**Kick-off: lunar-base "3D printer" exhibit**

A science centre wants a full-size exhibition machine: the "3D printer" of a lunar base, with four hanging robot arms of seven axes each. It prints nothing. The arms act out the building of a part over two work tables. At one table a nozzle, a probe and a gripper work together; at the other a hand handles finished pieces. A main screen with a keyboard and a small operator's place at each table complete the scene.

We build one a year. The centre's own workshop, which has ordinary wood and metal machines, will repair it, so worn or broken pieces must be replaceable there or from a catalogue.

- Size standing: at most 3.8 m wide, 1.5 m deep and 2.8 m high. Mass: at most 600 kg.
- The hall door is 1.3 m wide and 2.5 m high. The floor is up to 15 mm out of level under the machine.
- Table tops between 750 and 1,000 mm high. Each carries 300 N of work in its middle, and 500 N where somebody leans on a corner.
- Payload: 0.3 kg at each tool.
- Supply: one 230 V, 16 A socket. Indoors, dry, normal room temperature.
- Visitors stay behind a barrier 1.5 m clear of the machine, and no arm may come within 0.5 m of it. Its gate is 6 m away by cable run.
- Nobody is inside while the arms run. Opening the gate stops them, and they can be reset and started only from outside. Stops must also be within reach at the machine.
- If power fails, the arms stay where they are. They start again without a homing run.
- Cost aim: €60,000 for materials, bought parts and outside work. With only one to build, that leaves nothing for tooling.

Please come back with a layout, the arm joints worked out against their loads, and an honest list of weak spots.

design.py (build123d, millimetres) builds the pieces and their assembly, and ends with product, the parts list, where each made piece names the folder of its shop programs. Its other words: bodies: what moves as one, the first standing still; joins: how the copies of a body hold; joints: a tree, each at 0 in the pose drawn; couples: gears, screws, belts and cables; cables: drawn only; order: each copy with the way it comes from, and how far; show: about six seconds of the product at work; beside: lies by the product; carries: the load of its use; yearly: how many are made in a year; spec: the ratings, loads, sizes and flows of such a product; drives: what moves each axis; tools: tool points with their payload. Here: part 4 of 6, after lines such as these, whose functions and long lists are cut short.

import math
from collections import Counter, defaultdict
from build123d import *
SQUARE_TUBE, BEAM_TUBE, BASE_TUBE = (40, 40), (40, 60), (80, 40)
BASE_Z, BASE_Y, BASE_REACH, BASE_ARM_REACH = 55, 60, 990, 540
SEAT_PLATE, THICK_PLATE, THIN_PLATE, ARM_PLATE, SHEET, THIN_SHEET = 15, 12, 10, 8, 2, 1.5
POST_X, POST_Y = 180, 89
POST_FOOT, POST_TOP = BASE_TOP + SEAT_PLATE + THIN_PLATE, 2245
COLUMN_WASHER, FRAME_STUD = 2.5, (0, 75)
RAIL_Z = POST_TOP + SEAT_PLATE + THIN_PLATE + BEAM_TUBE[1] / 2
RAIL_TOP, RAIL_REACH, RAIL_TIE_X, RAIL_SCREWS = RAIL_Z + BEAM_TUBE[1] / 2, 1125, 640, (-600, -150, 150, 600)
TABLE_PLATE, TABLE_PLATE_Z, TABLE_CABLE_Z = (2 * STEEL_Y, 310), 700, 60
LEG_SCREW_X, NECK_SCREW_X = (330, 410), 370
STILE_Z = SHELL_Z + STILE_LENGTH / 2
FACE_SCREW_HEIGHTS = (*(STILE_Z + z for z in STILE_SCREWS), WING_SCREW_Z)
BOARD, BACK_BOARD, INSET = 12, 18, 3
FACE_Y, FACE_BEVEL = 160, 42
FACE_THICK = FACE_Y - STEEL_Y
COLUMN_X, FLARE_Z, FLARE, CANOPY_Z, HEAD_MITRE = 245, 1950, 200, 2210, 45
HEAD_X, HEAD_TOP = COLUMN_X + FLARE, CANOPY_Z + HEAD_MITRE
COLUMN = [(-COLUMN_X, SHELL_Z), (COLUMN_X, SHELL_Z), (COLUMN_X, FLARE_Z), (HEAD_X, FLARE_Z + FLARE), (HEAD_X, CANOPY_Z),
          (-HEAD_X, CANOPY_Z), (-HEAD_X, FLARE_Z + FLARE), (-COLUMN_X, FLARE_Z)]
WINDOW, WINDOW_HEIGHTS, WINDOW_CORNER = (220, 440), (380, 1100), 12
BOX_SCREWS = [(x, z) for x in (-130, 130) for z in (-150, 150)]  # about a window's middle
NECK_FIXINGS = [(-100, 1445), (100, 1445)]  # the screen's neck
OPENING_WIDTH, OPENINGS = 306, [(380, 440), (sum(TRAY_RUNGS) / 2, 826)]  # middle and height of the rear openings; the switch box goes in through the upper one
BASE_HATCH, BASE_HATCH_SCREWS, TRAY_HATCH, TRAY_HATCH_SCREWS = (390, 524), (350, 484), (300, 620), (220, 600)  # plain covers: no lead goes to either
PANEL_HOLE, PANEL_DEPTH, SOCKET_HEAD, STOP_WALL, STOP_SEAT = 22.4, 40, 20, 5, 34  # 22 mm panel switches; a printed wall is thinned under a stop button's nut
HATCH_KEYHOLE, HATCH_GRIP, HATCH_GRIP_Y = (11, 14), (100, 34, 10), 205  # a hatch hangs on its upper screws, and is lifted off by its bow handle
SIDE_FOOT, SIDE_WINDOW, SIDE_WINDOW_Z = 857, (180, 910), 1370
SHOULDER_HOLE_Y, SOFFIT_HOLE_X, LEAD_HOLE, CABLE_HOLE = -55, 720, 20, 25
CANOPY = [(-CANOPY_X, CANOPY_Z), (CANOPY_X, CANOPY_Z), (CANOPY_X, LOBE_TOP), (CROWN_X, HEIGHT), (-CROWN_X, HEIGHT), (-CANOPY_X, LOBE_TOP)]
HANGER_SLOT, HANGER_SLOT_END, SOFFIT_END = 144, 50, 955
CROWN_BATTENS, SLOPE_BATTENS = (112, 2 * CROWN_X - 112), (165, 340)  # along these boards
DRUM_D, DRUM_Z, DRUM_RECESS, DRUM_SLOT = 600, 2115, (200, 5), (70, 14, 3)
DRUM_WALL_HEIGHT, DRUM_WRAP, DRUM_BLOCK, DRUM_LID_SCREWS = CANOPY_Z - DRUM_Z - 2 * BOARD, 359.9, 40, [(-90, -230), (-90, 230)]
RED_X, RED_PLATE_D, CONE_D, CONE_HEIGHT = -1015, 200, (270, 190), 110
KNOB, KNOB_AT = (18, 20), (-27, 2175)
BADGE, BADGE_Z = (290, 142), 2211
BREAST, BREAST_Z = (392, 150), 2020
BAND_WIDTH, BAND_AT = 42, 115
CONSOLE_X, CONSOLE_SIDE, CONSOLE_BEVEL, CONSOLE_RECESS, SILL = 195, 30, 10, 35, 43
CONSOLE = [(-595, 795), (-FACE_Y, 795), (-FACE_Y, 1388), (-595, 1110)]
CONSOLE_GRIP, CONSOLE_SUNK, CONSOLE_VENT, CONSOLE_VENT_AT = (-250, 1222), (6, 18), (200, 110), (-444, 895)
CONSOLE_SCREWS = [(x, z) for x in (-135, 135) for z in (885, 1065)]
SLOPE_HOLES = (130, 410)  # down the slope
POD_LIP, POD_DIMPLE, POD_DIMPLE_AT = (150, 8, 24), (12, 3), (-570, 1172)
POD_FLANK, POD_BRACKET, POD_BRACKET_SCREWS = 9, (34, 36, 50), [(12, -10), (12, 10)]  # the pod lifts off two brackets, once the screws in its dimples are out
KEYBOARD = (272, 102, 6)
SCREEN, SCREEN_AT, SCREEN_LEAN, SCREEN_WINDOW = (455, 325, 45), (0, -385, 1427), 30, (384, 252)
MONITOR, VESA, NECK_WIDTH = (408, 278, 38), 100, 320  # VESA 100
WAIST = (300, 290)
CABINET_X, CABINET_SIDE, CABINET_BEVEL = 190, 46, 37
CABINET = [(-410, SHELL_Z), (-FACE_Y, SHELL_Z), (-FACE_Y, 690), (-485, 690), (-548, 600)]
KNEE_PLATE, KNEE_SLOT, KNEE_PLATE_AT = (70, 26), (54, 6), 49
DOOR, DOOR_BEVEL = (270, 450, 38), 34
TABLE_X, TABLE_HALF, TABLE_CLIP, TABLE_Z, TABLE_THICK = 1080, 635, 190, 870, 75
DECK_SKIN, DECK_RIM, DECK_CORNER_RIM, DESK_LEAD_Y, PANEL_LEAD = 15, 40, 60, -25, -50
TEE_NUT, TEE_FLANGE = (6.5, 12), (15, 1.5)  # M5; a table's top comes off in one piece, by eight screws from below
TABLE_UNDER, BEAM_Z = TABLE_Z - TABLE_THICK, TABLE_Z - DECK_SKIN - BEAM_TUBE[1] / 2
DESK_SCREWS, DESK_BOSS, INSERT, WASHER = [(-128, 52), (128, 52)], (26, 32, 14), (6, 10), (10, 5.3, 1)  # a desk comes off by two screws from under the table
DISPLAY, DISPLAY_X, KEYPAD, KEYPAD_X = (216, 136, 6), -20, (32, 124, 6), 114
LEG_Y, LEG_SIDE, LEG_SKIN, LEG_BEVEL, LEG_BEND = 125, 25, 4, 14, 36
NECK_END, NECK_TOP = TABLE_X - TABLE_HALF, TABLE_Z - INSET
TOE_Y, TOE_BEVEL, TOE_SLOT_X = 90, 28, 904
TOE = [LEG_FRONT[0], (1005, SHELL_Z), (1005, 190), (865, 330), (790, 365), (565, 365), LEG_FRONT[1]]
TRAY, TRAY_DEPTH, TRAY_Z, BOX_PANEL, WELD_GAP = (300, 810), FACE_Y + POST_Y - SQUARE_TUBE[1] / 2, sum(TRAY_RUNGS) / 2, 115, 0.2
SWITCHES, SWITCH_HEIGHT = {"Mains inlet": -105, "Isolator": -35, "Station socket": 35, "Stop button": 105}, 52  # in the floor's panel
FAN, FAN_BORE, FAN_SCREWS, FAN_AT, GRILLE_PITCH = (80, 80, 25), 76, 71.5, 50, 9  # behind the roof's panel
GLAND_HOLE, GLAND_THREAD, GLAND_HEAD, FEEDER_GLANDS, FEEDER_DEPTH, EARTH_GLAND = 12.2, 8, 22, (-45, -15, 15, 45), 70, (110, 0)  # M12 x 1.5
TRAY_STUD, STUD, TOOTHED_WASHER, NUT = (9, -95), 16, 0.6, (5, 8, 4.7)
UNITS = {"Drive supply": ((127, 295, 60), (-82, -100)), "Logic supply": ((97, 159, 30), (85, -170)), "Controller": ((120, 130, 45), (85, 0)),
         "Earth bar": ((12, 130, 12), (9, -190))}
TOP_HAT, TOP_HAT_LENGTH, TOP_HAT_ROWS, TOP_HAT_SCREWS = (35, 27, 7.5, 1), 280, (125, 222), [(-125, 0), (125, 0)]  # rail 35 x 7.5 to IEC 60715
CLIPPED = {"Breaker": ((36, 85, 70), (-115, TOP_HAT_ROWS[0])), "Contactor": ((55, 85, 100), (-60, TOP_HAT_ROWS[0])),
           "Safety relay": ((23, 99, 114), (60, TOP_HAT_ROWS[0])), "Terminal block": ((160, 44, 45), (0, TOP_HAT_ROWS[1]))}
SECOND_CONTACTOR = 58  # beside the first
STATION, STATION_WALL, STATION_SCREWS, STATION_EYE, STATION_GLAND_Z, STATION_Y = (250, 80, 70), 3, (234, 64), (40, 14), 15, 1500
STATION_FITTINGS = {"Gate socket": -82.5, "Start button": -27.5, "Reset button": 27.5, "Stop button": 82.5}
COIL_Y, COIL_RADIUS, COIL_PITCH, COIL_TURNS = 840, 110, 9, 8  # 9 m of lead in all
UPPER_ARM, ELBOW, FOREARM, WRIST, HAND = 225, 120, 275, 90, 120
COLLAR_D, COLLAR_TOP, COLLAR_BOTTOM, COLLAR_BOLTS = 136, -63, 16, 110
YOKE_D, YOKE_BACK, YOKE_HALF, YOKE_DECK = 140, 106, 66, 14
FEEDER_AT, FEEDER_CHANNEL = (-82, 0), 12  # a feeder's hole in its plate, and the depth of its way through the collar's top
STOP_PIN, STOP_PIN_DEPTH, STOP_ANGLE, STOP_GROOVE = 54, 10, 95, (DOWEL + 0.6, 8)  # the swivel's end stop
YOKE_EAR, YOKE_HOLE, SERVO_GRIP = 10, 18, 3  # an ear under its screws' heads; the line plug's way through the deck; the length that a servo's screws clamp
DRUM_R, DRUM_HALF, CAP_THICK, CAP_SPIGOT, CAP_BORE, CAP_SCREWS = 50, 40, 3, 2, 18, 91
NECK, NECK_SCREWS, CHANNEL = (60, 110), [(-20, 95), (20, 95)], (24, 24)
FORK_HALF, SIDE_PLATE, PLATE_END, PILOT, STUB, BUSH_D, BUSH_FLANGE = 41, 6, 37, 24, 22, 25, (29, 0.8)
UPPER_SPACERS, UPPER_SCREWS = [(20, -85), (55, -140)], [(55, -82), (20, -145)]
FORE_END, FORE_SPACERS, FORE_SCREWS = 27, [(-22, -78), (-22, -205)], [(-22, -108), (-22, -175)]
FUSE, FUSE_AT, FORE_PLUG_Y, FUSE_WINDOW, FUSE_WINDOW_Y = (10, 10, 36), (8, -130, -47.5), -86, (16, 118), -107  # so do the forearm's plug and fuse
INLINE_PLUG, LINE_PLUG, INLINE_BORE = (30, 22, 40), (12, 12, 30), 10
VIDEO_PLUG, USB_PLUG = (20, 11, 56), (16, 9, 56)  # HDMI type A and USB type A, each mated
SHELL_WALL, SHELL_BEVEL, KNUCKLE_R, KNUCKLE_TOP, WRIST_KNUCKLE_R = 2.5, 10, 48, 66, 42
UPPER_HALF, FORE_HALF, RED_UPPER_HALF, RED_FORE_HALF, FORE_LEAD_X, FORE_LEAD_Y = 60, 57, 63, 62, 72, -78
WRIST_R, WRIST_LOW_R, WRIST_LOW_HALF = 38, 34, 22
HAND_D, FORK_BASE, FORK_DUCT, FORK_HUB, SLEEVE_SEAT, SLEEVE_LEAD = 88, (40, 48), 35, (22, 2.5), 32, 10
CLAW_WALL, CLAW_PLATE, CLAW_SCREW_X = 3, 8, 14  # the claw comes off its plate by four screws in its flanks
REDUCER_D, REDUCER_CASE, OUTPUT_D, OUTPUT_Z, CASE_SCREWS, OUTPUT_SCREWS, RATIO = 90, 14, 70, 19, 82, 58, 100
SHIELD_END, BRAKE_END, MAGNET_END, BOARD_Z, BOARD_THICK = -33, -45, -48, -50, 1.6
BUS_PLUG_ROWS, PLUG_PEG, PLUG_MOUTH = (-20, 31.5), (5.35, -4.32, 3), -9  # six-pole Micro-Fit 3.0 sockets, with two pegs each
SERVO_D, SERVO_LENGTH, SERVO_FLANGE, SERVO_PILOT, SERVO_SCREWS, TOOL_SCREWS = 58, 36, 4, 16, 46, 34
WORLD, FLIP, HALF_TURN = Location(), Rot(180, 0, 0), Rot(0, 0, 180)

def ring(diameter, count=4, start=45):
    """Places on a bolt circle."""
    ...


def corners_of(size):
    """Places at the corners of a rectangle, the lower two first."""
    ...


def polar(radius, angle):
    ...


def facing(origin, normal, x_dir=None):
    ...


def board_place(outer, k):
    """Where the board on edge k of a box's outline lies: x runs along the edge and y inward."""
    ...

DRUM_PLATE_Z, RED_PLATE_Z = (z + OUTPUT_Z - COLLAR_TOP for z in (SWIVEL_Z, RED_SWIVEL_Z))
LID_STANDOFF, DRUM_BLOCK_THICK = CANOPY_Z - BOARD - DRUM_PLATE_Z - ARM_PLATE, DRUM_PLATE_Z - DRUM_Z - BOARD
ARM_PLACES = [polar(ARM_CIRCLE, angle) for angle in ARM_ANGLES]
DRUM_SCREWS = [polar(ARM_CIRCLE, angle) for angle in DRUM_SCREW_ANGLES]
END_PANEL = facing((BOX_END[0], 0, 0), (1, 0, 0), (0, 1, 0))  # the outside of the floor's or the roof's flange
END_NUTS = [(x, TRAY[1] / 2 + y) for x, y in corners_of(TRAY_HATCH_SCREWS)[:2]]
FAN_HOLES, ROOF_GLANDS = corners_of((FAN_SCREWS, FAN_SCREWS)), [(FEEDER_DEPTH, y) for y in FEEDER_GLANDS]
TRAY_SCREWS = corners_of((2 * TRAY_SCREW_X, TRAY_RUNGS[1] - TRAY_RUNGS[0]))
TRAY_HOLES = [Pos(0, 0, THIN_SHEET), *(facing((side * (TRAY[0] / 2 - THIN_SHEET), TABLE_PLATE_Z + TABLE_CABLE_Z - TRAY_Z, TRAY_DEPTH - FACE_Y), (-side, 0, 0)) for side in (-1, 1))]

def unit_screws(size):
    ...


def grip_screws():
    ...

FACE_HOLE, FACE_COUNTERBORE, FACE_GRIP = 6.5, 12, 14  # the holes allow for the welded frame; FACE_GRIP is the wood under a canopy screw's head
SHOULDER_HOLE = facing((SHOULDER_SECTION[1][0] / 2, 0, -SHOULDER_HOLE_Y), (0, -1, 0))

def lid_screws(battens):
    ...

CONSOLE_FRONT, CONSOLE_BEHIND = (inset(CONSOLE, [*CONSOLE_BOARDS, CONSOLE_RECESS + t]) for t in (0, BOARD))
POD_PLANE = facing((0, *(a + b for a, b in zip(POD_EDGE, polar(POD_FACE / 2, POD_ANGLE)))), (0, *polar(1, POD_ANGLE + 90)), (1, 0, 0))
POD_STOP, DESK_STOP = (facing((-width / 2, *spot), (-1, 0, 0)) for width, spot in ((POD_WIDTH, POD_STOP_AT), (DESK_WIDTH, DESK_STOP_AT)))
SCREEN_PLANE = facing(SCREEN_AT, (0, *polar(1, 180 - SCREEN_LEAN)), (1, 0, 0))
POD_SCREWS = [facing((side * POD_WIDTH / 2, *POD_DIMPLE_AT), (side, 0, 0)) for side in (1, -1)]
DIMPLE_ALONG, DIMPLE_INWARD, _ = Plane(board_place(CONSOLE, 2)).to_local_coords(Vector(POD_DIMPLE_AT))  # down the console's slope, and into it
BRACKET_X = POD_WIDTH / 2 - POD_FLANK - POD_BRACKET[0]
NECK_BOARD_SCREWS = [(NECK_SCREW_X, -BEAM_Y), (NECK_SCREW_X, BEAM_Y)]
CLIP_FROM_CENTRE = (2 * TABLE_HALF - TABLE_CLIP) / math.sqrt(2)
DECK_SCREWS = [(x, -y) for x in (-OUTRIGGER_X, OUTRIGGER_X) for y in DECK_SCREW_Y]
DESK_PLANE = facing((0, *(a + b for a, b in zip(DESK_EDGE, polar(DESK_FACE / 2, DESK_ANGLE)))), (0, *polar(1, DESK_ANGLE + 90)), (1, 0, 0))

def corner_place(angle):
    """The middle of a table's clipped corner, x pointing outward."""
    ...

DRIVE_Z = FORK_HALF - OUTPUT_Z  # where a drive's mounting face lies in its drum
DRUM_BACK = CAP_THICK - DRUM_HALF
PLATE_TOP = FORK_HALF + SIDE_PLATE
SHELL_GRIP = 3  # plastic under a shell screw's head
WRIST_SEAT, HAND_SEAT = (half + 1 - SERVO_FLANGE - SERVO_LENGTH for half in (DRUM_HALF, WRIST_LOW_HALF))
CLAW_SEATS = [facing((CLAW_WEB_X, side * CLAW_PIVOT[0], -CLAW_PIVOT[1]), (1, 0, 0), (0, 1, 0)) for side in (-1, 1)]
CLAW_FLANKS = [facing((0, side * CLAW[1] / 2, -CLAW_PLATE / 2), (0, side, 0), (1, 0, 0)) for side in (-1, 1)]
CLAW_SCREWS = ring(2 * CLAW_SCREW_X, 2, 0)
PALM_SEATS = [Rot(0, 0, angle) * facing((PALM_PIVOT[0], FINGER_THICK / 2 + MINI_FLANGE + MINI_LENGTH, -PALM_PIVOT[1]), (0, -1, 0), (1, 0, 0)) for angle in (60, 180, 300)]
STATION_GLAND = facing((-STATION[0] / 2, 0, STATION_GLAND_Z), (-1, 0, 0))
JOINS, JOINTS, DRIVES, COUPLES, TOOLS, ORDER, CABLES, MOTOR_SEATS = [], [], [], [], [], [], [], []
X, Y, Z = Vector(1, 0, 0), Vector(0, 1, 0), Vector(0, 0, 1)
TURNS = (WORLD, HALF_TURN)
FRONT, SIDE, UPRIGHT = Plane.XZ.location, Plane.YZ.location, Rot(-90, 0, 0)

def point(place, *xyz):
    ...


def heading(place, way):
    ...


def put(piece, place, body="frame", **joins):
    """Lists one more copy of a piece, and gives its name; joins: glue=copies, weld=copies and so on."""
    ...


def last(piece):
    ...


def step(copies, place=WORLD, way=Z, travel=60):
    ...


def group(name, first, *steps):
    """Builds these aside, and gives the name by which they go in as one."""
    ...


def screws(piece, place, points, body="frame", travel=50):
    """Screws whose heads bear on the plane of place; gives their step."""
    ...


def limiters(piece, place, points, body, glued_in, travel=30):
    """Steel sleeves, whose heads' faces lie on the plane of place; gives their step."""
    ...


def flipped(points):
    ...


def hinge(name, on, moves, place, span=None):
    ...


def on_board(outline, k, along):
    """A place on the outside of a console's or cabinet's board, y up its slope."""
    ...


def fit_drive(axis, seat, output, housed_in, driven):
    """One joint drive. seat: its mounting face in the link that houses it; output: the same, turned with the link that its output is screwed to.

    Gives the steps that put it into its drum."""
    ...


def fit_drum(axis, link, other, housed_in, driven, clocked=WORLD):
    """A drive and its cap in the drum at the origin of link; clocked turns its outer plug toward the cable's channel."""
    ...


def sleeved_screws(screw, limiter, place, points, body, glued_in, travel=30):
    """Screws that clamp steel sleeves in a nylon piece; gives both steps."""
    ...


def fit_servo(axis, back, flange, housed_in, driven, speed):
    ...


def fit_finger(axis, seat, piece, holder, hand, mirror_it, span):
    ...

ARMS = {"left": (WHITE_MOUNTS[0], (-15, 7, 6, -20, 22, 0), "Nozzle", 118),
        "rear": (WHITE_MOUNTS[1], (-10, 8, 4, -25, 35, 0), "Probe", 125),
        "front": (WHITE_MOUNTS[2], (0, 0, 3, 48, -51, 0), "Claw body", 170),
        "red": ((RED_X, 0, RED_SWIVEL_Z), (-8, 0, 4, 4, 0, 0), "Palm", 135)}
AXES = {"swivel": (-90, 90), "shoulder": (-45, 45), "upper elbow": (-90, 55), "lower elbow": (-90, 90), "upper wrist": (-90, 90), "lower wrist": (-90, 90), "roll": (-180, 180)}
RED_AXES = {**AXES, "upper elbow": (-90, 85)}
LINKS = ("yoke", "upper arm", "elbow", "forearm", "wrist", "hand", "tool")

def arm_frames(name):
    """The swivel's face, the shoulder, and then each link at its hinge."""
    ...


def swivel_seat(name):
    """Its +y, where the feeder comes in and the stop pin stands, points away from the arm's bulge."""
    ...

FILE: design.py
def hang_collar(name):
    seat = swivel_seat(name)
    collar, hole = put("Collar", seat), arm_frames(name)[0] * Pos(*FEEDER_AT, OUTPUT_Z - COLLAR_TOP + ARM_PLATE)
    unit = group(f"{name} swivel unit", collar, step(put("Dowel", seat * Pos(0, STOP_PIN, COLLAR_BOTTOM - STOP_PIN_DEPTH), press=collar), seat, Z, 15),
                 *fit_drive(f"{name} swivel", seat, seat, "frame", f"{name} yoke"),
                 step(put("Board grommet", seat * Pos(0, 0, BOARD_Z - BOARD_THICK) * FLIP, snap=last("Driver board")), seat, -Z, 15))
    ORDER.extend([step(put("Plate grommet", hole, snap=last("Red plate" if name == "red" else "Drum plate")), travel=15), step(unit, WORLD, -Z),
                  screws("Cap screw M8x20", seat * Pos(0, 0, COLLAR_TOP - ARM_PLATE) * FLIP, ring(COLLAR_BOLTS))])


def ear_seats(shoulder):
    """Where the screws through a yoke's two ears bear."""
    return (shoulder * Pos(0, 0, DRUM_HALF + YOKE_EAR), NECK_SCREWS), (shoulder * Pos(0, 0, DRUM_BACK - YOKE_EAR) * FLIP, flipped(NECK_SCREWS))


def hang_yoke(name):
    swivel, shoulder, *_ = arm_frames(name)
    body = f"{name} yoke"
    hood = put("Red yoke" if name == "red" else "Yoke", swivel, body)
    deck = swivel * Pos(0, 0, -YOKE_DECK) * FLIP
    seats = [("Limiter M5", deck, ring(OUTPUT_SCREWS)), *(("Limiter M6", place, points) for place, points in ear_seats(shoulder))]
    sleeved = group(body, hood, *(limiters(piece, place, points, body, hood) for piece, place, points in seats))
    ORDER.extend([step(sleeved, WORLD, -Z), screws("Cap screw M5x22", deck, ring(OUTPUT_SCREWS), body, 200)])


def close_fork(piece, link, body, spacers, bushed):
    """The spacers and the idle plate of a fork."""
    idle = link * Pos(0, 0, -PLATE_TOP)
    side = put(piece, idle, body)
    bushed_plate = group(f"{body} idle plate", side, step([put("Bush", idle * Pos(0, y), body, press=side) for y in bushed], link, Z, 15))
    return [step([put("Spacer", link * Pos(x, y), body) for x, y in spacers], link, -Z, 100), screws("Button screw M5x16", link * Pos(0, 0, PLATE_TOP), spacers, body),
            step(bushed_plate, link, -Z, 20), screws("Button screw M5x16", idle * FLIP, flipped(spacers), body)]


def dress_link(piece, link, body, holes, discs):
    """Both halves of a link's armour, and the discs (piece, y, z) over its hinges."""
    steps = []
    for shell, side, points in ((piece, link, holes), (piece + " left", link * Rot(0, 180, 0), [(-x, y) for x, y in holes])):
        half = put(shell, link, body)
        steps += [step(half, side, Z, 80), screws("Button screw M4x8", side * Pos(0, 0, PLATE_TOP + SHELL_GRIP), points, body),
                  step([put(disc, side * Pos(0, y, z), body, glue=half) for disc, y, z in discs], side, Z, 15)]
    return steps


def build_tool(name, tool):
    body, (*_, piece, length) = f"{name} tool", ARMS[name]
    holder = put(piece, tool, body)
    TOOLS.append({"on": holder, "at": point(tool, 0, 0, -length), "payload_kg": 0.3})
    if piece == "Claw body":
        adapter = tool * Pos(0, 0, -CLAW_PLATE)
        fingers = [entry for k, seat in enumerate(CLAW_SEATS) for entry in fit_finger(f"claw finger {k + 1}", tool * seat, "Claw finger", holder, body, k == 0, [-30, 15])]
        return [step(put("Claw plate", adapter, body), tool, -Z, 20), screws("Cap screw M4x14", adapter * FLIP, ring(TOOL_SCREWS), body),
                step(group("claw", holder, *fingers), tool, -Z, 30),
                *(entry for flank in CLAW_FLANKS for entry in sleeved_screws("Button screw M3x8", "Limiter M3x3", tool * flank, CLAW_SCREWS, body, holder))]
    steps = [step(holder, tool, -Z, 20), *sleeved_screws("Cap screw M4x12", "Limiter M4", tool * Pos(0, 0, -SIDE_PLATE) * FLIP, ring(TOOL_SCREWS), body, holder)]
    for k, seat in enumerate(PALM_SEATS if piece == "Palm" else ()):
        steps += fit_finger(f"red finger {k + 1}", tool * seat, "Red finger", holder, body, False, [-3, 35])
    return steps


def build_arm(name):
    swivel, shoulder, upper, elbow, fore, wrist, hand, tool = arm_frames(name)
    axes, bodies = [f"{name} {axis}" for axis in AXES], [f"{name} {link}" for link in LINKS]
    yoke_body, upper_body, elbow_body, fore_body, wrist_body, hand_body, tool_body = bodies
    red = name == "red"
    spans = [[end - angle for end in span] for span, angle in zip((RED_AXES if red else AXES).values(), (0, *ARMS[name][1]))]
    for axis, on, moves, place, span in zip(axes, ["frame", *bodies], bodies, (swivel, upper, elbow, fore, wrist, hand, tool), spans):
        hinge(axis, on, moves, place, span)
    own = (lambda piece: "Red " + piece.lower()) if red else str

    link = put("Elbow", elbow, elbow_body)
    steps = fit_drum(axes[2], elbow, upper * Pos(0, -UPPER_ARM), elbow_body, upper_body, HALF_TURN)
    steps += fit_drum(axes[3], elbow * Pos(0, -ELBOW), fore, elbow_body, fore_body)
    if red:
        guard = put("Elbow guard", elbow, elbow_body, glue=link)
        steps += [step(guard, elbow, X), step(put("Guard plate", elbow * facing((DRUM_R + 7, 10, (DRUM_HALF + DRUM_BACK) / 2), X, Z), elbow_body, glue=guard), elbow, X)]
    elbow_unit = group(f"{name} elbow unit", link, *steps)

    sleeve, low = hand * Pos(0, -FORK_BASE[1]) * UPRIGHT, wrist * Pos(0, -WRIST)
    housing, fork, block = put(own("Sleeve"), sleeve, hand_body), put("Wrist fork", hand, hand_body), put("Wrist", wrist, wrist_body)
    hand_unit = group(f"{name} hand unit", housing, fit_servo(axes[6], sleeve * Pos(0, 0, -SLEEVE_SEAT) * FLIP, tool * FLIP, hand_body, tool_body, 45), step(fork, sleeve),
                      *sleeved_screws("Cap screw M3x45", "Limiter M3x40", sleeve * Pos(0, 0, FORK_BASE[1] - FORK_BASE[0]), ring(SERVO_SCREWS), hand_body, [fork, housing], 45),
                      *build_tool(name, tool))
    steps = []
    for axis, back, flange, driven in ((axes[4], wrist * Pos(0, 0, WRIST_SEAT), fore * Pos(0, -FOREARM, FORK_HALF), fore_body),
                                       (axes[5], low * Pos(0, 0, HAND_SEAT), hand * Pos(0, 0, WRIST_LOW_HALF + 1), hand_body)):
        steps += [fit_servo(axis, back, flange, wrist_body, driven, 30),
                  *sleeved_screws("Button screw M3x8", "Limiter M3x3", back * Pos(0, 0, -SERVO_GRIP) * FLIP, ring(SERVO_SCREWS), wrist_body, block, 45)]
    wrist_unit = group(f"{name} wrist unit", block, *steps, step(hand_unit, hand, -Y, 80),
                       *sleeved_screws("Cap screw M4x12", "Limiter M4", hand * Pos(0, 0, WRIST_LOW_HALF + 1 + SIDE_PLATE), ring(TOOL_SCREWS), hand_body, fork))

    fore_half = RED_FORE_HALF if red else FORE_HALF
    first = put(own("Shoulder"), shoulder, yoke_body)
    steps = [*fit_drum(axes[1], shoulder, upper, yoke_body, upper_body), step(put("Upper plate", upper * Pos(0, 0, FORK_HALF), upper_body), upper, Z, 20),
             screws("Cap screw M5x14", upper * Pos(0, 0, PLATE_TOP), ring(OUTPUT_SCREWS), upper_body), step(elbow_unit, upper, -Z, 100),
             screws("Cap screw M5x14", upper * Pos(0, -UPPER_ARM, PLATE_TOP), ring(OUTPUT_SCREWS), upper_body),
             *close_fork("Upper idle plate", upper, upper_body, UPPER_SPACERS, (0, -UPPER_ARM)), *wire_upper_arm(name),
             step(put("Fore plate", fore * Pos(0, 0, FORK_HALF), fore_body), fore, Z, 20),
             screws("Cap screw M5x14", fore * Pos(0, 0, PLATE_TOP), ring(OUTPUT_SCREWS), fore_body), step(wrist_unit, fore, -Z, 130),
             screws("Cap screw M4x12", fore * Pos(0, -FOREARM, PLATE_TOP), ring(TOOL_SCREWS), fore_body),
             *close_fork("Fore idle plate", fore, fore_body, FORE_SPACERS, (0, -FOREARM)), step(put("Wrist fuse", fore * Pos(*FUSE_AT) * UPRIGHT, fore_body), fore, -Z, 20),
             *wire_forearm(name),
             *dress_link(own("Upper shell"), upper, upper_body, UPPER_SCREWS, [(own("Big disc"), 0, KNUCKLE_TOP), ("Red big disc" if red else "Elbow cap", -UPPER_ARM, KNUCKLE_TOP)]),
             *dress_link(own("Fore shell"), fore, fore_body, FORE_SCREWS, [("Red knuckle" if red else "Big disc", 0, KNUCKLE_TOP), (own("Small disc"), -FOREARM, fore_half + 2)])]
    arm = group(f"{name} arm", first, *steps)
    way_in = [heading(swivel, -X * 140), heading(WORLD, X * 700) if name in ("rear", "front") else heading(swivel, -X * 700)]
    ORDER.extend([{"put": [arm], "path": way_in}, *(screws("Cap screw M6x20", place, points, yoke_body) for place, points in ear_seats(shoulder))])


def build_box(name, outline, half, boards):
    """A console or cabinet: boards (piece, outline, edge) glued into the rebates of two sides; gives its copies and steps."""
    right, left = put(f"{name} side", SIDE * Pos(0, 0, half)), put(f"{name} side left", HALF_TURN * SIDE * Pos(0, 0, half))
    made = [put(piece, SIDE * board_place(edges, k), glue=[right, left]) for piece, edges, k in boards]
    return right, left, made, [*(step(copy, WORLD, -X) for copy in made), step(left, WORLD, -X)]


def build_console():
    right, left, (floor, back, top, front), steps = build_box("Console", CONSOLE, CONSOLE_X, [
        ("Console floor", CONSOLE, 0), ("Console back", CONSOLE, 1), ("Console top", CONSOLE, 2), ("Console front", CONSOLE_FRONT, 3)])
    front_y, floor_z = CONSOLE[0][0] + CONSOLE_RECESS, CONSOLE[0][1]
    steps += [step(put("Console sill", SIDE * Pos(front_y - CONSOLE_RECESS / 2, floor_z + BOARD + SILL / 2), glue=[floor, front]), WORLD, -Y),
              step(put("Console catch", Pos(0, front_y, 1060) * FRONT, glue=front), WORLD, -Y), step(put("Console tab", Pos(0, front_y - 20, floor_z), glue=floor), WORLD, -Z),
              screws("Hatch screw", Pos(0, front_y, 0) * FRONT, CONSOLE_SCREWS)]
    for turn, side, way in zip(TURNS, (right, left), (1, -1)):
        foot = on_board(CONSOLE, 2, DIMPLE_ALONG) * turn * Pos(BRACKET_X, 0)
        bracket, nut = put("Pod bracket", foot), foot * facing((POD_BRACKET[0] - THIN_SHEET, 0, -DIMPLE_INWARD), -X)
        steps += [step(put("Console vent", turn * SIDE * Pos(way * CONSOLE_VENT_AT[0], CONSOLE_VENT_AT[1], CONSOLE_X), glue=side), turn, X),
                  step(group(f"{bracket} with its nut", bracket, step(put("Clinch nut", nut, press=bracket), nut, Z, 10)), foot),
                  screws("Hatch screw", foot * Pos(0, 0, THIN_SHEET), POD_BRACKET_SCREWS)]
    console = group("console", right, *steps)

    right, left, (back, lid, knee, front), steps = build_box("Cabinet", CABINET, CABINET_X, [
        (f"Cabinet {piece}", CABINET, k + 1) for k, piece in enumerate(("back", "top", "knee", "front"))])
    knee_place, door_place = on_board(CABINET, 3, 55), on_board(CABINET, 4, 250)
    door, on_door = put("Door", door_place, glue=front), door_place * Pos(0, 0, DOOR[2])  # a dummy that doesn't open
    steps += [step(put("Knee inset", knee_place, glue=knee), knee_place), step(door, door_place),
              step([put(piece, on_door * place, glue=door) for piece, place in (("Door grip", Pos(0, 162) * SIDE), ("Door inset", Pos(0, 80)), ("Slot inset", Pos(0, -165)))], on_door)]
    for side, way in ((right, 1), (left, -1)):
        bevel = on_board(CABINET, 3, KNEE_PLATE_AT) * Pos(way * (CABINET_X - CABINET_BEVEL / 2), 0, -CABINET_BEVEL / 2) * Rot(0, 45 * way, 90)
        steps.append(step(put("Knee plate", bevel, glue=side), bevel))
    cabinet = group("cabinet", right, *steps)
    for box, z, way in ((cabinet, WINDOW_HEIGHTS[0], (0, -1, 0.1)), (console, WINDOW_HEIGHTS[1], -Y)):
        ORDER.extend([step(box, WORLD, Vector(way).normalized()), screws("Wood screw", FRONT * Pos(0, z, FACE_Y - BOARD) * FLIP, BOX_SCREWS)])

    back = SCREEN_PLANE * Pos(0, 0, -SCREEN[2])
    monitor = put("Monitor", back)
    screen = group("screen", monitor, step(put("Bezel", SCREEN_PLANE, glue=monitor), back), step(put("Screen neck", WORLD), back, -Z),
                   screws("Cap screw M4x12", back * Pos(0, 0, -6) * FLIP, ring(VESA * math.sqrt(2))))  # VESA 100
    ORDER.extend([step(screen, back), screws("Wood screw", FRONT * Pos(0, 0, FACE_Y - BOARD) * FLIP, flipped(NECK_FIXINGS)),
                  step(put("Waist", Pos(0, -FACE_Y - WAIST[1] / 2, CABINET[2][1]), glue=lid), WORLD, (1, 0, 0), 360)])


def build_pod():
    pod = put("Keyboard pod", WORLD)
    fitted = group("keyboard pod", pod, *fit_panel_parts(["Stop button"], [POD_STOP], STOP_WALL), step(put("Keyboard", POD_PLANE * Pos(0, 0, -KEYBOARD[2]), glue=pod), POD_PLANE))
    ORDER.extend([step(fitted, on_board(CONSOLE, 2, DIMPLE_ALONG)), *(screws("Button screw M5x16", seat * Pos(0, 0, -POD_DIMPLE[1]), [(0, 0)]) for seat in POD_SCREWS)])


TRAY_PLACE = facing((0, FACE_Y - TRAY_DEPTH, TRAY_Z), Y, -X)
FLOOR_PLACE, ROOF_PLACE = (TRAY_PLACE * facing((0, -way * TRAY[1] / 2, THIN_SHEET), Y * way, Z) for way in (1, -1))
SWITCH_SEATS = {name: FLOOR_PLACE * END_PANEL * Pos(x, SWITCH_HEIGHT) for name, x in SWITCHES.items()}
STATION_PLACE = Pos(COIL_TURNS * COIL_PITCH - SWITCHES["Station socket"], STATION_Y) * Rot(0, 0, 90)


def fit_glands(seats, wall):
    """Cable glands, and their lock nuts from behind the wall."""
    return [step([put("Gland", seat) for seat in seats], seats[0], Z, 20), step([put("Gland nut", seat * Pos(0, 0, -wall) * FLIP) for seat in seats], seats[0], -Z, 15)]


def by_the_hatch(entry, end):
    """The same step for what lies behind the fixed panel of this end of the switch box."""
    return {"put": entry["put"], "path": [heading(WORLD, Vector(entry["from"]) * entry["travel"]), heading(end, Z * BOX_PANEL), heading(WORLD, Y * TRAY_DEPTH)]}


def build_switch_box():
    """It is welded and wired on the bench, and goes in whole. All its switches are on the fixed panel, and its glands are tightened from inside."""
    tray, surface = put("Tray", TRAY_PLACE), TRAY_PLACE * Pos(0, 0, THIN_SHEET)
    welded, steps = [], []
    for piece, place, holes in (("Box floor", FLOOR_PLACE, [EARTH_GLAND]), ("Box roof", ROOF_PLACE, ROOF_GLANDS)):
        end, inside = put(piece, place, weld=tray), place * END_PANEL * Pos(0, 0, -THIN_SHEET) * FLIP
        glands, lock_nuts = fit_glands([place * Pos(x, y, THIN_SHEET) for x, y in holes], THIN_SHEET)
        nuts = step([put("Clinch nut", inside * Pos(x, y), press=end) for x, y in flipped(END_NUTS)], inside, Z, 10)
        welded.append(step(end, place, -Z, BOX_PANEL + 10))
        steps += [by_the_hatch(nuts, place), by_the_hatch(glands, place), lock_nuts]
    grille, stud = ROOF_PLACE * END_PANEL * Pos(0, FAN_AT), surface * Pos(*TRAY_STUD)
    fan, (switches, nuts) = grille * Pos(0, 0, -THIN_SHEET - FAN[2]), fit_panel_parts(SWITCH_SEATS, list(SWITCH_SEATS.values()), THIN_SHEET)
    steps += [by_the_hatch(step(put("Fan", fan), fan, -Z), ROOF_PLACE), screws("Button screw M4x35", grille, FAN_HOLES), by_the_hatch(screws("Fan nut", fan * FLIP, FAN_HOLES), ROOF_PLACE),
              switches, by_the_hatch(nuts, FLOOR_PLACE), step(put("Tray grommet", surface, snap=tray), surface),
              *(by_the_hatch(step(put("Tray grommet", TRAY_PLACE * hole, snap=tray), TRAY_PLACE * hole, Z, 20), FLOOR_PLACE) for hole in TRAY_HOLES[1:]),
              step(put("Earth screw", stud * Pos(0, 0, -THIN_SHEET) * FLIP), stud, -Z), step(put("Toothed washer", stud), stud),
              *(step(put("Earth nut", stud * Pos(0, 0, TOOTHED_WASHER + k * NUT[2])), stud) for k in range(2))]  # one nut fixes the screw, and one its only lug
    for name, (size, (x, y)) in UNITS.items():
        steps += [step(put(name, surface * Pos(x, y)), TRAY_PLACE, Z, TRAY_DEPTH), screws("Button screw M4x8", TRAY_PLACE * Pos(x, y) * FLIP, unit_screws(size))]
    for row in TOP_HAT_ROWS:
        rail = put("Top-hat rail", surface * Pos(0, row))
        places = [(name, x + dx) for name, (_, (x, y)) in CLIPPED.items() if y == row for dx in ((0, SECOND_CONTACTOR) if name == "Contactor" else (0,))]
        steps += [step(rail, TRAY_PLACE, Z, TRAY_DEPTH), screws("Button screw M5x10", surface * Pos(0, row, TOP_HAT[3]), TOP_HAT_SCREWS),
                  screws("Rail nut", TRAY_PLACE * Pos(0, row) * FLIP, TOP_HAT_SCREWS), step([put(name, surface * Pos(x, row), snap=rail) for name, x in places], TRAY_PLACE, Z, 20)]
    ORDER.extend([step(group("switch box", tray, *welded, *steps), WORLD, Y, 250), screws("Button screw M5x16", surface, TRAY_SCREWS, travel=250)])


def build_hatches():
    """Toothed washers under its lower screws bond the switch box's hatch."""
    low, high = places = [HALF_TURN * FRONT * Pos(0, z, FACE_Y + SHEET) for z, _ in OPENINGS]
    for name, outside in zip(("Base hatch", "Tray hatch"), places):
        inside = outside * Pos(0, 0, -SHEET)
        hatch = group(name.lower(), put(name, inside), step(put("Hatch grip", outside * Pos(0, HATCH_GRIP_Y)), outside), screws("Button screw M4x8", inside * FLIP, flipped(grip_screws())))
        ORDER.append(step(hatch, outside, Z, 80))
    lower, upper = corners_of(TRAY_HATCH_SCREWS)[:2], corners_of(TRAY_HATCH_SCREWS)[2:]
    ORDER.extend([screws("Hatch screw", low, corners_of(BASE_HATCH_SCREWS)), screws("Button screw M5x10", high, upper), screws("Toothed washer", high, lower),
                  screws("Button screw M5x10", high * Pos(0, 0, TOOTHED_WASHER), lower)])


def build_station():
    top = STATION_PLACE * Pos(0, 0, STATION[2] + STATION_WALL)
    lid = group("station lid", put("Station lid", top * Pos(0, 0, -STATION_WALL)), *fit_panel_parts(STATION_FITTINGS, [top * Pos(x, 0) for x in STATION_FITTINGS.values()], STATION_WALL))
    ORDER.append(step(group("gate station", put("Station case", STATION_PLACE), *fit_glands([STATION_PLACE * STATION_GLAND], STATION_WALL), step(lid),
                            screws("Cap screw M4x12", top, corners_of(STATION_SCREWS)))))


def build_face(piece, place):
    """A column face, glued up on the bench; gives its sheet, stiles and wings, and its step."""
    sheet = put(piece, place)
    stiles = [put("Face stile", place * Pos(0, STILE_Z) * turn * Rot(90, 0, 0), glue=sheet) for turn in TURNS]
    wings = [put(wing, place, glue=[sheet, stile]) for wing, stile in zip(("Face wing", "Face wing left"), stiles)]
    return sheet, stiles, wings, step(group(piece.lower(), sheet, step(stiles, place, -Z), step(wings, place, -Z)), place)


def close_canopy(piece, place, battens, faces):
    """A board that is screwed to battens between the canopy's faces."""
    ORDER.extend([step([put("Batten", place * Pos(along, BOARD), glue=faces) for along in battens], place, -Y), step(put(piece, place)),
                  step([put("Wood screw", place * seat) for seat in lid_screws(battens)], place, -Y)])


def build_drum():
    under, lid = Pos(TABLE_X, 0, DRUM_Z), Pos(TABLE_X, 0, CANOPY_Z - BOARD)
    floor = put("Drum", under)
    drum = group("drum", floor, step(put("Drum wall", under * Pos(0, 0, BOARD) * HALF_TURN, glue=floor)),
                 step([put("Drum block", under * Pos(x, y, BOARD), glue=floor) for x, y in DRUM_SCREWS]))
    ORDER.extend([step([put("Standoff", lid * Pos(x, y, -LID_STANDOFF)) for x, y in DRUM_LID_SCREWS], travel=15), step(drum, WORLD, -Z, 150),
                  screws("Flat screw M5x35", under * FLIP, flipped(DRUM_SCREWS)),
                  step([put("Collar ring", under * Pos(x, y, -INSET), glue=floor) for x, y in ARM_PLACES], WORLD, -Z, 70), step(put("Drum lid", lid), WORLD, X, 400),
                  screws("Flat screw M5x25", lid * Pos(0, 0, BOARD), DRUM_LID_SCREWS)])


def build_shells():
    """Nothing is glued across the column's head, so the canopy lifts off with its bolts."""
    outside = [turn * FRONT * Pos(0, 0, FACE_Y) for turn in TURNS]
    column, stiles, wings, steps = zip(*(build_face(piece, place) for piece, place in zip(("Column face", "Column rear"), outside)))
    canopy = [put("Canopy face", place) for place in outside]
    for k, place in enumerate(outside):
        ORDER.extend([steps[k], screws("Button screw M5x50", place * Pos(0, 0, -BOARD), [(x, z) for x in (-POST_X, POST_X) for z in FACE_SCREW_HEIGHTS], travel=65),
                      step(canopy[k], place), screws("Button screw M5x25", place * Pos(0, 0, FACE_GRIP - FACE_THICK), [(x, RAIL_Z) for x in RAIL_SCREWS])])
        if k == 0:
            build_console()
            wire_console()
            build_pod()
    build_switch_box()
    build_hatches()
    soffits = []
    for k, turn in enumerate(TURNS):
        flank = turn * SIDE * Pos(0, 0, COLUMN_X)
        side = put("Column side", flank, glue=[stiles[0][k], stiles[1][1 - k]])
        with_strip = group(f"column side {k + 1}", side, step(put("Side strip", flank * Pos(0, SIDE_WINDOW_Z, -BOARD - INSET), glue=side), flank, -Z))
        soffits.append(put("Soffit", turn * Pos(0, 0, CANOPY_Z), glue=canopy))
        shoulder = turn * FRONT * board_place(COLUMN, 3) * SHOULDER_HOLE
        ORDER.extend([step(with_strip, turn, X), {"put": [soffits[-1]], "path": [heading(turn, way) for way in ((0, 0, -15), (15, 0, 0), (0, -400, 0))]},
                      *(step(put(piece, turn * FRONT * board_place(COLUMN, edge), glue=[wings[0][k], wings[1][1 - k]]), turn, X)
                        for piece, edge in (("Flare board", 2), ("Shoulder board", 3)))])
        close_canopy("Slope board", turn * FRONT * board_place(CANOPY, 2), SLOPE_BATTENS, canopy)
        ORDER.append(step(put("Lobe", turn * Pos(TABLE_X, 0, CANOPY_Z), glue=canopy), turn, X, 120))
        for hole, wall in ((shoulder, last("Shoulder board")), (turn * Pos(SOFFIT_HOLE_X, SHOULDER_HOLE_Y, CANOPY_Z) * FLIP, soffits[-1])):
            ORDER.append(step(put("Feeder grommet", hole, snap=wall), hole, Z, 20))
    ORDER.append(step(put("Knob", SIDE * Pos(*KNOB_AT, HEAD_X), glue="Shoulder board-1"), WORLD, X, 20))
    close_canopy("Crown board", FRONT * board_place(CANOPY, 3), CROWN_BATTENS, canopy)
    build_drum()
    ORDER.append(step(put("Cone", Pos(RED_X, 0, CANOPY_Z), glue=soffits[1]), WORLD, -Z, 130))
    for place, lower, pair, upper in zip(outside, column, wings, canopy):
        crest = put("Crest", place, glue=upper)
        insets = [crest, put("Breast panel", place * Pos(0, BREAST_Z), glue=lower), put("Chest panel", place, glue=lower),
                  put("Canopy strip", place, glue=upper), put("Canopy strip", place * Pos(0, 0, INSET) * Rot(0, 180, 0), glue=upper)]
        for side, wing in zip((-1, 1), pair[::-1]):
            run = BAND_AT / math.sqrt(2)
            insets.append(put("Flare band", place * facing((side * (COLUMN_X + run), FLARE_Z + run, 0), (-1, -side, 0), (side, -1, 0)), glue=[lower, wing]))
        ORDER.extend([step(insets, place), step(put("Badge", place * Pos(0, BADGE_Z, INSET), glue=crest), place)])


def build_legs():
    for turn, back in (TURNS, TURNS[::-1]):
        sides = [put("Leg side", turn * FRONT * Pos(0, 0, LEG_Y)), put("Leg side left", back * FRONT * Pos(0, 0, LEG_Y))]
        skin = put("Leg skin", turn * FRONT, glue=sides)
        for k, (face, way) in enumerate(((turn * FRONT, 1), (back * FRONT, -1))):
            ORDER.extend([step(sides[k], face), screws("Flat screw M5x35", face * Pos(0, 0, LEG_Y), [(way * x, BEAM_Z) for x in LEG_SCREW_X])])
            if k == 0:
                ORDER.append(step(skin, face, -Z, 260))
        neck = turn * Pos(0, 0, NECK_TOP)
        ORDER.extend([step(put("Neck board", neck), travel=30), screws("Flat screw M5x25", neck, NECK_BOARD_SCREWS)])
        toes = []
        for k, (face, way) in enumerate(((turn * FRONT, 1), (back * FRONT, -1))):
            lying = (Pos(), Pos(0, 0, INSET) * Rot(0, 180, 0))[k]
            toes.append(put(("Toe", "Toe left")[k], face * Pos(0, 0, TOE_Y), glue=[skin, *toes]))
            slot = face * facing((way * TOE_SLOT_X, sum(TOE[2]) - TOE_BEVEL / math.sqrt(2) - TOE_SLOT_X, TOE_Y - TOE_BEVEL / 2), (way, 1, math.sqrt(2)), (way, -1, 0))
            ORDER.extend([step(toes[-1], face, Z, 140), step([put("Leg inset", face * Pos(0, 0, LEG_Y) * lying, glue=sides[k]),
                                                               put("Toe inset", face * Pos(0, 0, TOE_Y) * lying, glue=toes[-1])], face),
                          step(put("Slot inset", slot, glue=toes[-1]), slot)])


DESK_PLACES = [Pos(x, -TABLE_HALF, TABLE_Z) for x in (TABLE_X, -TABLE_X)]


def fit_panel_parts(pieces, seats, wall):
    """22 mm fittings from outside, and their nuts from inside."""
    return [step([put(piece, seat) for piece, seat in zip(pieces, seats)], seats[0]), step([put("Panel nut", seat * Pos(0, 0, -wall) * FLIP) for seat in seats], seats[0], -Z, 45)]


def build_tables():
    for k, (turn, desk_place) in enumerate(zip(TURNS, DESK_PLACES)):
        top = turn * Pos(TABLE_X, 0, TABLE_Z)
        front, rear = decks = [put("Desk deck" if half == turn else "Deck", top * half) for half in TURNS]
        steps = [step([put("Tee nut", top * half * Pos(x, y, -TEE_FLANGE[1]), press=deck) for x, y in DECK_SCREWS], travel=15) for half, deck in zip(TURNS, decks)]
        pale = put("Pad ring", top, glue=decks)

        def edge(angle, reach):
            return top * Rot(0, 0, angle) * Pos(0, -reach, -DECK_SKIN)

        rims = [put(piece, edge(angle, TABLE_HALF), glue=over) for piece, angle, over in (
            ("Rim", 90, decks), ("Rim", 0, front), ("Rim", 180, rear), ("Rim stub", -90, front), ("Rim stub left", -90, rear))]
        steps = [steps[0], step(rims[0], WORLD, -Z), step(rear), steps[1], step(rims[1:], WORLD, -Z), step(pale), step(put("Pad", top * Pos(0, 0, INSET), glue=pale))]
        for angle, deck in zip((0, -90, 90, 180), (front, front, rear, rear)):
            grip, corner = top * corner_place(angle - 45), put("Rim corner", edge(angle + 45, CLIP_FROM_CENTRE), glue=deck)
            steps += [step(corner, WORLD, -Z, 65), step(put("Corner pad", top * Rot(0, 0, angle), glue=deck)), step(put("Handle", grip, glue=corner), grip, X)]
        desk, face = put("Desk", desk_place), desk_place * DESK_PLANE * Pos(0, 0, -DISPLAY[2])
        fitted = group(f"desk {k + 1}", desk, step([put("Insert", desk_place * Pos(x, y) * FLIP, press=desk) for x, y in DESK_SCREWS], WORLD, -Z, 15),
                       *fit_panel_parts(["Stop button"], [desk_place * DESK_STOP], STOP_WALL),
                       step([put("Display", face * Pos(DISPLAY_X, 0), glue=desk), put("Keypad", face * Pos(KEYPAD_X, 0), glue=desk)], face))
        table, under = group(f"table top {k + 1}", front, *steps), desk_place * Pos(0, 0, -DECK_SKIN) * FLIP
        ORDER.extend([step(table, travel=100), screws("Button screw M5x50", top * Pos(0, 0, -DECK_SKIN - SQUARE_TUBE[1]) * FLIP, DECK_SCREWS + flipped(DECK_SCREWS)),
                      step(fitted, WORLD, (0, -0.7, 0.7)), screws("Washer M5", under, flipped(DESK_SCREWS)), screws("Button screw M5x25", under * Pos(0, 0, WASHER[2]), flipped(DESK_SCREWS))])


# ======================================================================== Cables

BLACK_LEAD, GREY_LEAD, PALE_LEAD, EARTH_LEAD = "black rubber", "#6a6a70 plastic", "#e4dccc plastic", "#78b030 plastic"
ORANGE_LEAD, YELLOW_LEAD, RED_LEAD = "#e08838 plastic", "#e0c050 plastic", "#a03038 plastic"
FEEDER, MAINS, VIDEO, LEAD, PAIR, THIN_LEAD = 6, 6, 6, 4, 3, 1.2
# In an arm the feeder's cores run loose, without a sleeve: four of 0.75 mm2 and the twisted pair, 5.6 across together.
LOOM = [(1.8, RED_LEAD), (1.8, RED_LEAD), (1.8, BLACK_LEAD), (1.8, BLACK_LEAD), (2.2, YELLOW_LEAD)]
LOOM_CIRCLE, LOOM_BEND, SWIVEL_BEND = 3.4, 12, 9
# So do a hand's cores where they twist in a servo's hollow shaft: two of 0.34 mm2 and the pair, finely stranded in FEP, 3 across together.
HAND_LOOM, HAND_LOOM_CIRCLE = [(THIN_LEAD, RED_LEAD), (THIN_LEAD, BLACK_LEAD), (1.4, GREY_LEAD)], 1.6

PLUG_Z = BOARD_Z - BOARD_THICK - 3
SOCKET_Z = DRIVE_Z + PLUG_Z
OUTER_PLUG, INNER_PLUG = ((0, -row - PLUG_MOUTH, PLUG_Z) for row in BUS_PLUG_ROWS)  # the sockets' mouths, about a drive's mounting face
MOTOR_PLUG = (-15, 0, BOARD_Z - BOARD_THICK - 1)
UNDER_SHELL, WRIST_LANE, WRIST_LOOP_R = -PLATE_TOP - 4, 20, 26
CANOPY_RUN, DRUM_RUN, DESK_RUN = CANOPY_Z + 35, DRUM_PLATE_Z + 32, TABLE_UNDER - 10


def laid(body, place, d, *corners, bend=None):
    """A cable's straight runs between corners; its bends have three diameters' radius, if no other is given."""
    corners = [Vector(corner) for corner in corners]
    ways = [(b - a).normalized() for a, b in zip(corners, corners[1:])]
    marks = [(corners[0], ways[0])]
    for corner, before, after in zip(corners[1:], ways, ways[1:]):
        back = (bend or 3 * d) * math.tan(math.radians(before.get_angle(after)) / 2)
        marks += [(corner - before * back, before), (corner + after * back, after)]
    return [[body, point(place, *spot), heading(place, way)] for spot, way in [*marks, (corners[-1], ways[-1])]]


def hung(body, place, *spots):
    """Points through which a cable hangs freely."""
    return [[body, point(place, *spot)] for spot in spots]


def cable(d, finish, *stretches):
    marks = [mark for stretch in stretches for mark in stretch]
    CABLES.append({"d": d, "finish": finish, "through": [mark for mark, before in zip(marks, [None, *marks]) if not before or math.dist(mark[1], before[1]) > 0.5]})


def loom(*stretches, cores=LOOM, circle=LOOM_CIRCLE):
    """The cores of an arm's loom, side by side about one path."""
    marks, paths = [mark for stretch in stretches for mark in stretch], [[] for _ in cores]
    before = Vector(marks[0][2])
    side = Plane((0, 0, 0), z_dir=before).x_dir
    for body, spot, way in marks:
        along = Vector(way)
        side, before = side - (before + along) * side.dot(along) / (1 + before.dot(along)), along
        for path, (x, y) in zip(paths, ring(circle, len(cores))):
            path.append([body, point(WORLD, *(Vector(spot) + side * x + along.cross(side) * y)), way])
    for (d, finish), path in zip(cores, paths):
        cable(d, finish, path)


def hand_loom(*stretches):
    loom(*stretches, cores=HAND_LOOM, circle=HAND_LOOM_CIRCLE)


def through_clip(body, place, x=0, y=0):
    return laid(body, place, PAIR, (x, y, -CLIP / 2), (x, y, CLIP / 2))


def backward(stretch):
    return [[body, spot, *([-v for v in way] for way in ways)] for body, spot, *ways in stretch[::-1]]


def plugged(body, place, d, before, after, way=Z, travel=15, steps=ORDER, bend=None, plug=("Line plug", LINE_PLUG)):
    """Two runs of a cable, and the plug that joins them halfway between the last corner of one and the first of the other; its step is added to steps."""
    start, end, (piece, size) = Vector(before[-1]), Vector(after[0]), plug
    middle, along = (start + end) / 2, (end - start).normalized()
    inside = along * (size[2] / 2 - INLINE_BORE)
    steps.append(step(put(piece, place * facing(middle, along, X if abs(along.Z) > 0.99 else Z.cross(along)), body), WORLD, way, travel))
    return laid(body, place, d, *before, middle - inside, bend=bend), laid(body, place, d, middle + inside, *after, bend=bend)


def service_loop(body, place, bend, deep, radius, way):
    """From a hinge's axis into one loose turn under the knuckle, which winds and unwinds like a clock spring. It leaves at x = radius, toward way along y."""
    centre = bend * math.sqrt(2)
    marks = [((0, 0, deep + bend), (0, 0, -1))]
    marks += [(Vector(centre, 0, deep) + Vector(polar(bend, angle)), polar(1, angle - 90)) for angle in (135, 90, 45)]
    for k in range(9):
        inner = centre + bend
        marks.append(((*polar(inner + (radius - inner) * k / 8, -45 * k), deep + (UNDER_SHELL - deep) * k / 8), polar(1, -45 * k - 90)))
    marks = [(Vector(spot), Vector(along)) for spot, along in marks]
    return [[body, point(place, spot.X, -way * spot.Y, spot.Z), heading(place, (along.X, -way * along.Y, along.Z))] for spot, along in marks]


def terminal(name, dx=0, dy=0):
    (_, _, depth), (x, y) = {**UNITS, **CLIPPED}[name]
    return x + dx, y + dy, THIN_SHEET + depth


def in_tray(place, *spot):
    return Vector(point(TRAY_PLACE.inverse() * place, *spot))


def at_unit(name, dx, dy):
    return Vector(point(TRAY_PLACE, *terminal(name, dx, dy)))


def wire_switch_box():
    def wire(d, finish, start, end, lift):
        cable(d, finish, laid("frame", TRAY_PLACE, d, start, (*tuple(start)[:2], lift), (*tuple(end)[:2], lift), end))

    inlet, isolator, station, stop = (in_tray(seat, 0, 0, -PANEL_DEPTH) for seat in SWITCH_SEATS.values())
    wire(MAINS, BLACK_LEAD, inlet - Y * 4, isolator - Y * 5, 165)
    wire(MAINS, BLACK_LEAD, isolator + Y * 5, terminal("Breaker", 0, -30), 100)
    wire(MAINS, BLACK_LEAD, terminal("Breaker", -8, 30), terminal("Drive supply", -50, 130), 112)
    wire(MAINS, BLACK_LEAD, terminal("Breaker", 8, 30), terminal("Logic supply", -25, 65), 152)
    wire(MAINS, RED_LEAD, terminal("Drive supply", 20, 130), terminal("Contactor", 0, -25), 124)
    wire(MAINS, RED_LEAD, terminal("Contactor", 0, 25), terminal("Contactor", SECOND_CONTACTOR, -25), 124)
    wire(MAINS, RED_LEAD, terminal("Contactor", SECOND_CONTACTOR, 25), terminal("Terminal block", -60, -10), 124)
    wire(MAINS, BLACK_LEAD, terminal("Terminal block", -40, -10), terminal("Drive supply", 42, 130), 142)
    wire(PAIR, GREY_LEAD, terminal("Contactor", SECOND_CONTACTOR - 18, -25), terminal("Drive supply", 56, 115), 114)
    wire(PAIR, GREY_LEAD, terminal("Logic supply", 30, 65), terminal("Controller", 45, -50), 62)
    wire(PAIR, GREY_LEAD, terminal("Logic supply", 40, 65), terminal("Safety relay", 0, -42), 130)
    for finish, dx in ((RED_LEAD, -2), (BLACK_LEAD, 2)):
        wire(THIN_LEAD, finish, terminal("Logic supply", 40 + dx, 72), in_tray(ROOF_PLACE * END_PANEL, -dx, FAN_AT, -THIN_SHEET - FAN[2]), 175)
    for dx, dy, lift in ((SECOND_CONTACTOR + 14, 36, 128), (-14, 44, 134)):
        wire(LEAD, GREY_LEAD, terminal("Safety relay", -5, dy), terminal("Contactor", dx, 8), lift)
    wire(PAIR, GREY_LEAD, terminal("Safety relay", 6, 40), terminal("Controller", 10, 50), 126)
    wire(MAINS, GREY_LEAD, terminal("Controller", 35, 50), terminal("Terminal block", 70, -10), 70)
    for fitting, dy, lift in ((stop, -32, 140), (station - X * 4, -18, 162)):
        wire(LEAD, YELLOW_LEAD, fitting, terminal("Safety relay", 0, dy), lift)
    wire(PAIR, GREY_LEAD, station + X * 4, terminal("Controller", 45, -25), 168)
    bar = [terminal("Earth bar", 0, dy) for dy in range(-50, 51, 20)]
    for start, end, lift in zip(bar[1:], (inlet + Y * 6, terminal("Drive supply", -50, 115), terminal("Logic supply", -38, 65), terminal("Terminal block", 20, -10), (*TRAY_STUD, STUD)),
                                (85, 76, 45, 148, 30)):
        wire(PAIR, EARTH_LEAD, start, end, lift)
    start, gland = Vector(point(TRAY_PLACE, *bar[0])), Vector(point(FLOOR_PLACE, *EARTH_GLAND, 0))
    cable(PAIR, EARTH_LEAD, laid("frame", WORLD, PAIR, start, (start.X, gland.Y, start.Z), gland + Z * 40, gland - Z * 450, (*FRAME_STUD, POST_FOOT + 60), (*FRAME_STUD, POST_FOOT + TOOTHED_WASHER + 2)))


def wire_station():
    plug, centre = Vector(point(SWITCH_SEATS["Station socket"], 0, 0, SOCKET_HEAD)), (-SWITCHES["Station socket"] - COIL_RADIUS, COIL_Y, MAINS / 2)
    falling = laid("frame", WORLD, MAINS, plug, plug + Y * 50, (plug.X, BASE_ARM_REACH + 90, 10), (plug.X, COIL_Y - 40, 10), bend=50)
    coil = [["frame", point(Pos(centre), *polar(COIL_RADIUS + COIL_PITCH * k / 8, 45 * k), 0), heading(WORLD, polar(1, 45 * k + 90))] for k in range(8 * COIL_TURNS + 1)]
    terminals = [Vector(x, 0, STATION[2] + STATION_WALL - PANEL_DEPTH) for x in STATION_FITTINGS.values()]
    gland = -STATION[0] / 2 - GLAND_HEAD
    cable(MAINS, BLACK_LEAD, falling, coil, laid("frame", STATION_PLACE, MAINS, (gland - 140, 0, MAINS / 2), (gland - 100, 0, MAINS / 2), (gland - 20, 0, STATION_GLAND_Z),
                                                 (terminals[0].X, 0, STATION_GLAND_Z), terminals[0]))
    for k, end in enumerate(terminals[1:]):  # its cores go on to the three buttons
        start = terminals[0] + Vector(polar(7, 60 * k - 60))
        cable(PAIR, GREY_LEAD, laid("frame", STATION_PLACE, PAIR, start, start - Z * (12 + 6 * k), end - Z * (12 + 6 * k), end))


def wire_console():
    """Video and 24 V to the monitor, USB and the stop circuit to the pod. The pod's leads sag in the console, and pay out when it is lifted."""
    monitor, keyboard = SCREEN_PLANE * Pos(0, 0, -SCREEN[2]), POD_PLANE * Pos(0, 0, -KEYBOARD[2])
    upper, lower = (on_board(CONSOLE, 2, along) for along in SLOPE_HOLES)

    def from_box(start, out, x, dz, hole):
        sag = [(x, -FACE_Y - y, TRAY_Z - 200) for y in (90, 260)] if hole == lower else []
        return [start, start + Y * out, (x, start.Y + out, TRAY_Z + dz), (x, -FACE_Y - 70, TRAY_Z + dz), *sag, point(hole, x, 0, -40)]

    for d, finish, start, out, x in ((VIDEO, BLACK_LEAD, at_unit("Controller", -30, 20), 25, -4), (PAIR, GREY_LEAD, at_unit("Logic supply", -5, 72), 62, 4)):
        cable(d, finish, laid("frame", WORLD, d, *from_box(start, out, x, 4, upper), point(upper, x, 0, 14), point(monitor, x, 0, -26), point(monitor, x, 0, 0)))
    cable(LEAD, BLACK_LEAD, laid("frame", WORLD, LEAD, *from_box(at_unit("Controller", -30, -4), 18, -4, -4, lower), point(lower, -4, 0, 14), point(keyboard, 0, 0, -20), point(keyboard, 0, 0, 0)))
    rising = [*from_box(at_unit("Safety relay", -7, 0), 16, 4, -4, lower), point(lower, 4, 0, 4), point(lower, 4, 10, 38)]
    for run in plugged("frame", WORLD, LEAD, rising, [point(POD_STOP, 0, 0, -depth) for depth in (PANEL_DEPTH + 15, PANEL_DEPTH)]):
        cable(LEAD, YELLOW_LEAD, run)


def wire_desks():
    """Each desk has four leads, each with its own plug under the table: stop circuit, 24 V, video and the keypad's USB."""
    for side, desk in zip((1, -1), DESK_PLACES):
        def to_panel(x):
            return [point(desk * DESK_PLANE, x, PANEL_LEAD, -DISPLAY[2] - behind) for behind in (18.5, 0)]

        to_stop = [point(desk, DISPLAY_X - 9, DESK_LEAD_Y, -16), point(desk, DISPLAY_X - 40, 14, 34), *(point(desk * DESK_STOP, 0, 0, -depth) for depth in (70, PANEL_DEPTH))]
        to_keypad = [*(point(desk, x, DESK_LEAD_Y, -50) for x in (DISPLAY_X + 7, KEYPAD_X)), *to_panel(KEYPAD_X)]
        leads = [(LEAD, YELLOW_LEAD, at_unit("Safety relay", 7 * side, 20), 16, -9, to_stop, ("Line plug", LINE_PLUG)),
                 (PAIR, GREY_LEAD, at_unit("Logic supply", 12 - 6 * side, 65), 14, -4.5, to_panel(DISPLAY_X - 4.5), ("Line plug", LINE_PLUG)),
                 (VIDEO, BLACK_LEAD, at_unit("Controller", -12 * side - 5, -50), 24, 1, to_panel(DISPLAY_X + 1), ("Video plug", VIDEO_PLUG)),
                 (LEAD, BLACK_LEAD, at_unit("Controller", -8 * side - 45, -50), 36, 7, to_keypad, ("USB plug", USB_PLUG))]
        for k, ((d, finish, start, out, dx, inside, plug), (lane, dz)) in enumerate(zip(leads, corners_of((10, 10)))):
            level, under_ties, x = TABLE_PLATE_Z + TABLE_CABLE_Z + dz, TABLE_UNDER + 10 + dz, side * (TABLE_X + 60) + 50 * k - 75
            frame = [start, start + Y * out, (start.X, start.Y + out, level + 70), (start.X, lane, level), (side * NECK_END, lane, level), (side * (NECK_END + 150), lane, under_ties),
                     (x - side * 40, lane, under_ties), (x, -45, DESK_RUN)]
            for run in plugged("frame", WORLD, d, frame, [*(point(desk, DISPLAY_X + dx, y, DESK_RUN - TABLE_Z) for y in (60, DESK_LEAD_Y)), *inside], -Z, plug=plug):
                cable(d, finish, run)


def feed_arm(name, k, finish):
    """From the terminal block up the column, across the open corner under the canopy, to a line plug; from there the collar's own lead goes to its board."""
    red, (x, y, _) = name == "red", ARMS[name][0]
    turn, lane, across = TURNS[red], SHOULDER_HOLE_Y + SWAG_LEADS[k % 3][0], SWAG_LEADS[k % 3][1]
    start, level = Vector(point(turn * TRAY_PLACE, *terminal("Terminal block", FEEDER_GLANDS[k], 10))), CANOPY_Z - 30 + across
    front = point(turn * ROOF_PLACE, FEEDER_DEPTH, 0, 0)[1]
    rising = laid("frame", turn, FEEDER, start, (start.X, front, start.Z), (start.X, front, level - 90), (start.X, lane, level), (HEAD_X + 4, lane, level))
    sag = hung("frame", turn, (560, lane, level - 12)) if red else [*hung("frame", turn, (500, lane, 2112 + across)), *through_clip("frame", SWAG_CLIP, *SWAG_LEADS[k]),
                                                                    *hung("frame", turn, (640, lane, 2110 + across))]
    board = Vector(point(turn * swivel_seat(name), *OUTER_PLUG))
    hole = point(turn * arm_frames(name)[0] * Pos(*FEEDER_AT), -FEEDER / 2, 0, 0)[:2]
    if red:
        tail, pigtail = [(-x - 110, lane, CANOPY_RUN), (-x - 60, 0, CANOPY_RUN)], [(hole[0], 0, CANOPY_RUN), (*hole, CANOPY_RUN)]
    else:
        drop = (SOFFIT_END + 40, 20 * k - 20)
        tail, pigtail = [(*drop, CANOPY_RUN), (*drop, DRUM_RUN), *([(drop[0], math.copysign(110, y), DRUM_RUN)] if x > TABLE_X else [])], [(*hole, DRUM_RUN)]
    falling, to_board = plugged("frame", turn, FEEDER, [(SOFFIT_HOLE_X + across, lane, CANOPY_Z - 4), (SOFFIT_HOLE_X + across, lane, CANOPY_RUN), *tail],
                                [*pigtail, (*hole, board.Z), board])
    cable(FEEDER, finish, rising, sag, falling)
    cable(FEEDER, finish, to_board)


# The white arms' loops from the forearm to the hand, in the forearm's frame; each is long enough for the wrists' range
WRIST_LOOPS = {"left": [(165, -160, 65), (225, -300, 110), (165, -410, 85)], "rear": [(120, -140, -50), (135, -290, -120), (125, -430, -70)],
               "front": [(120, -125, 40), (125, -190, 95), (125, -265, 35), (150, -325, -40), (175, -380, 10)]}
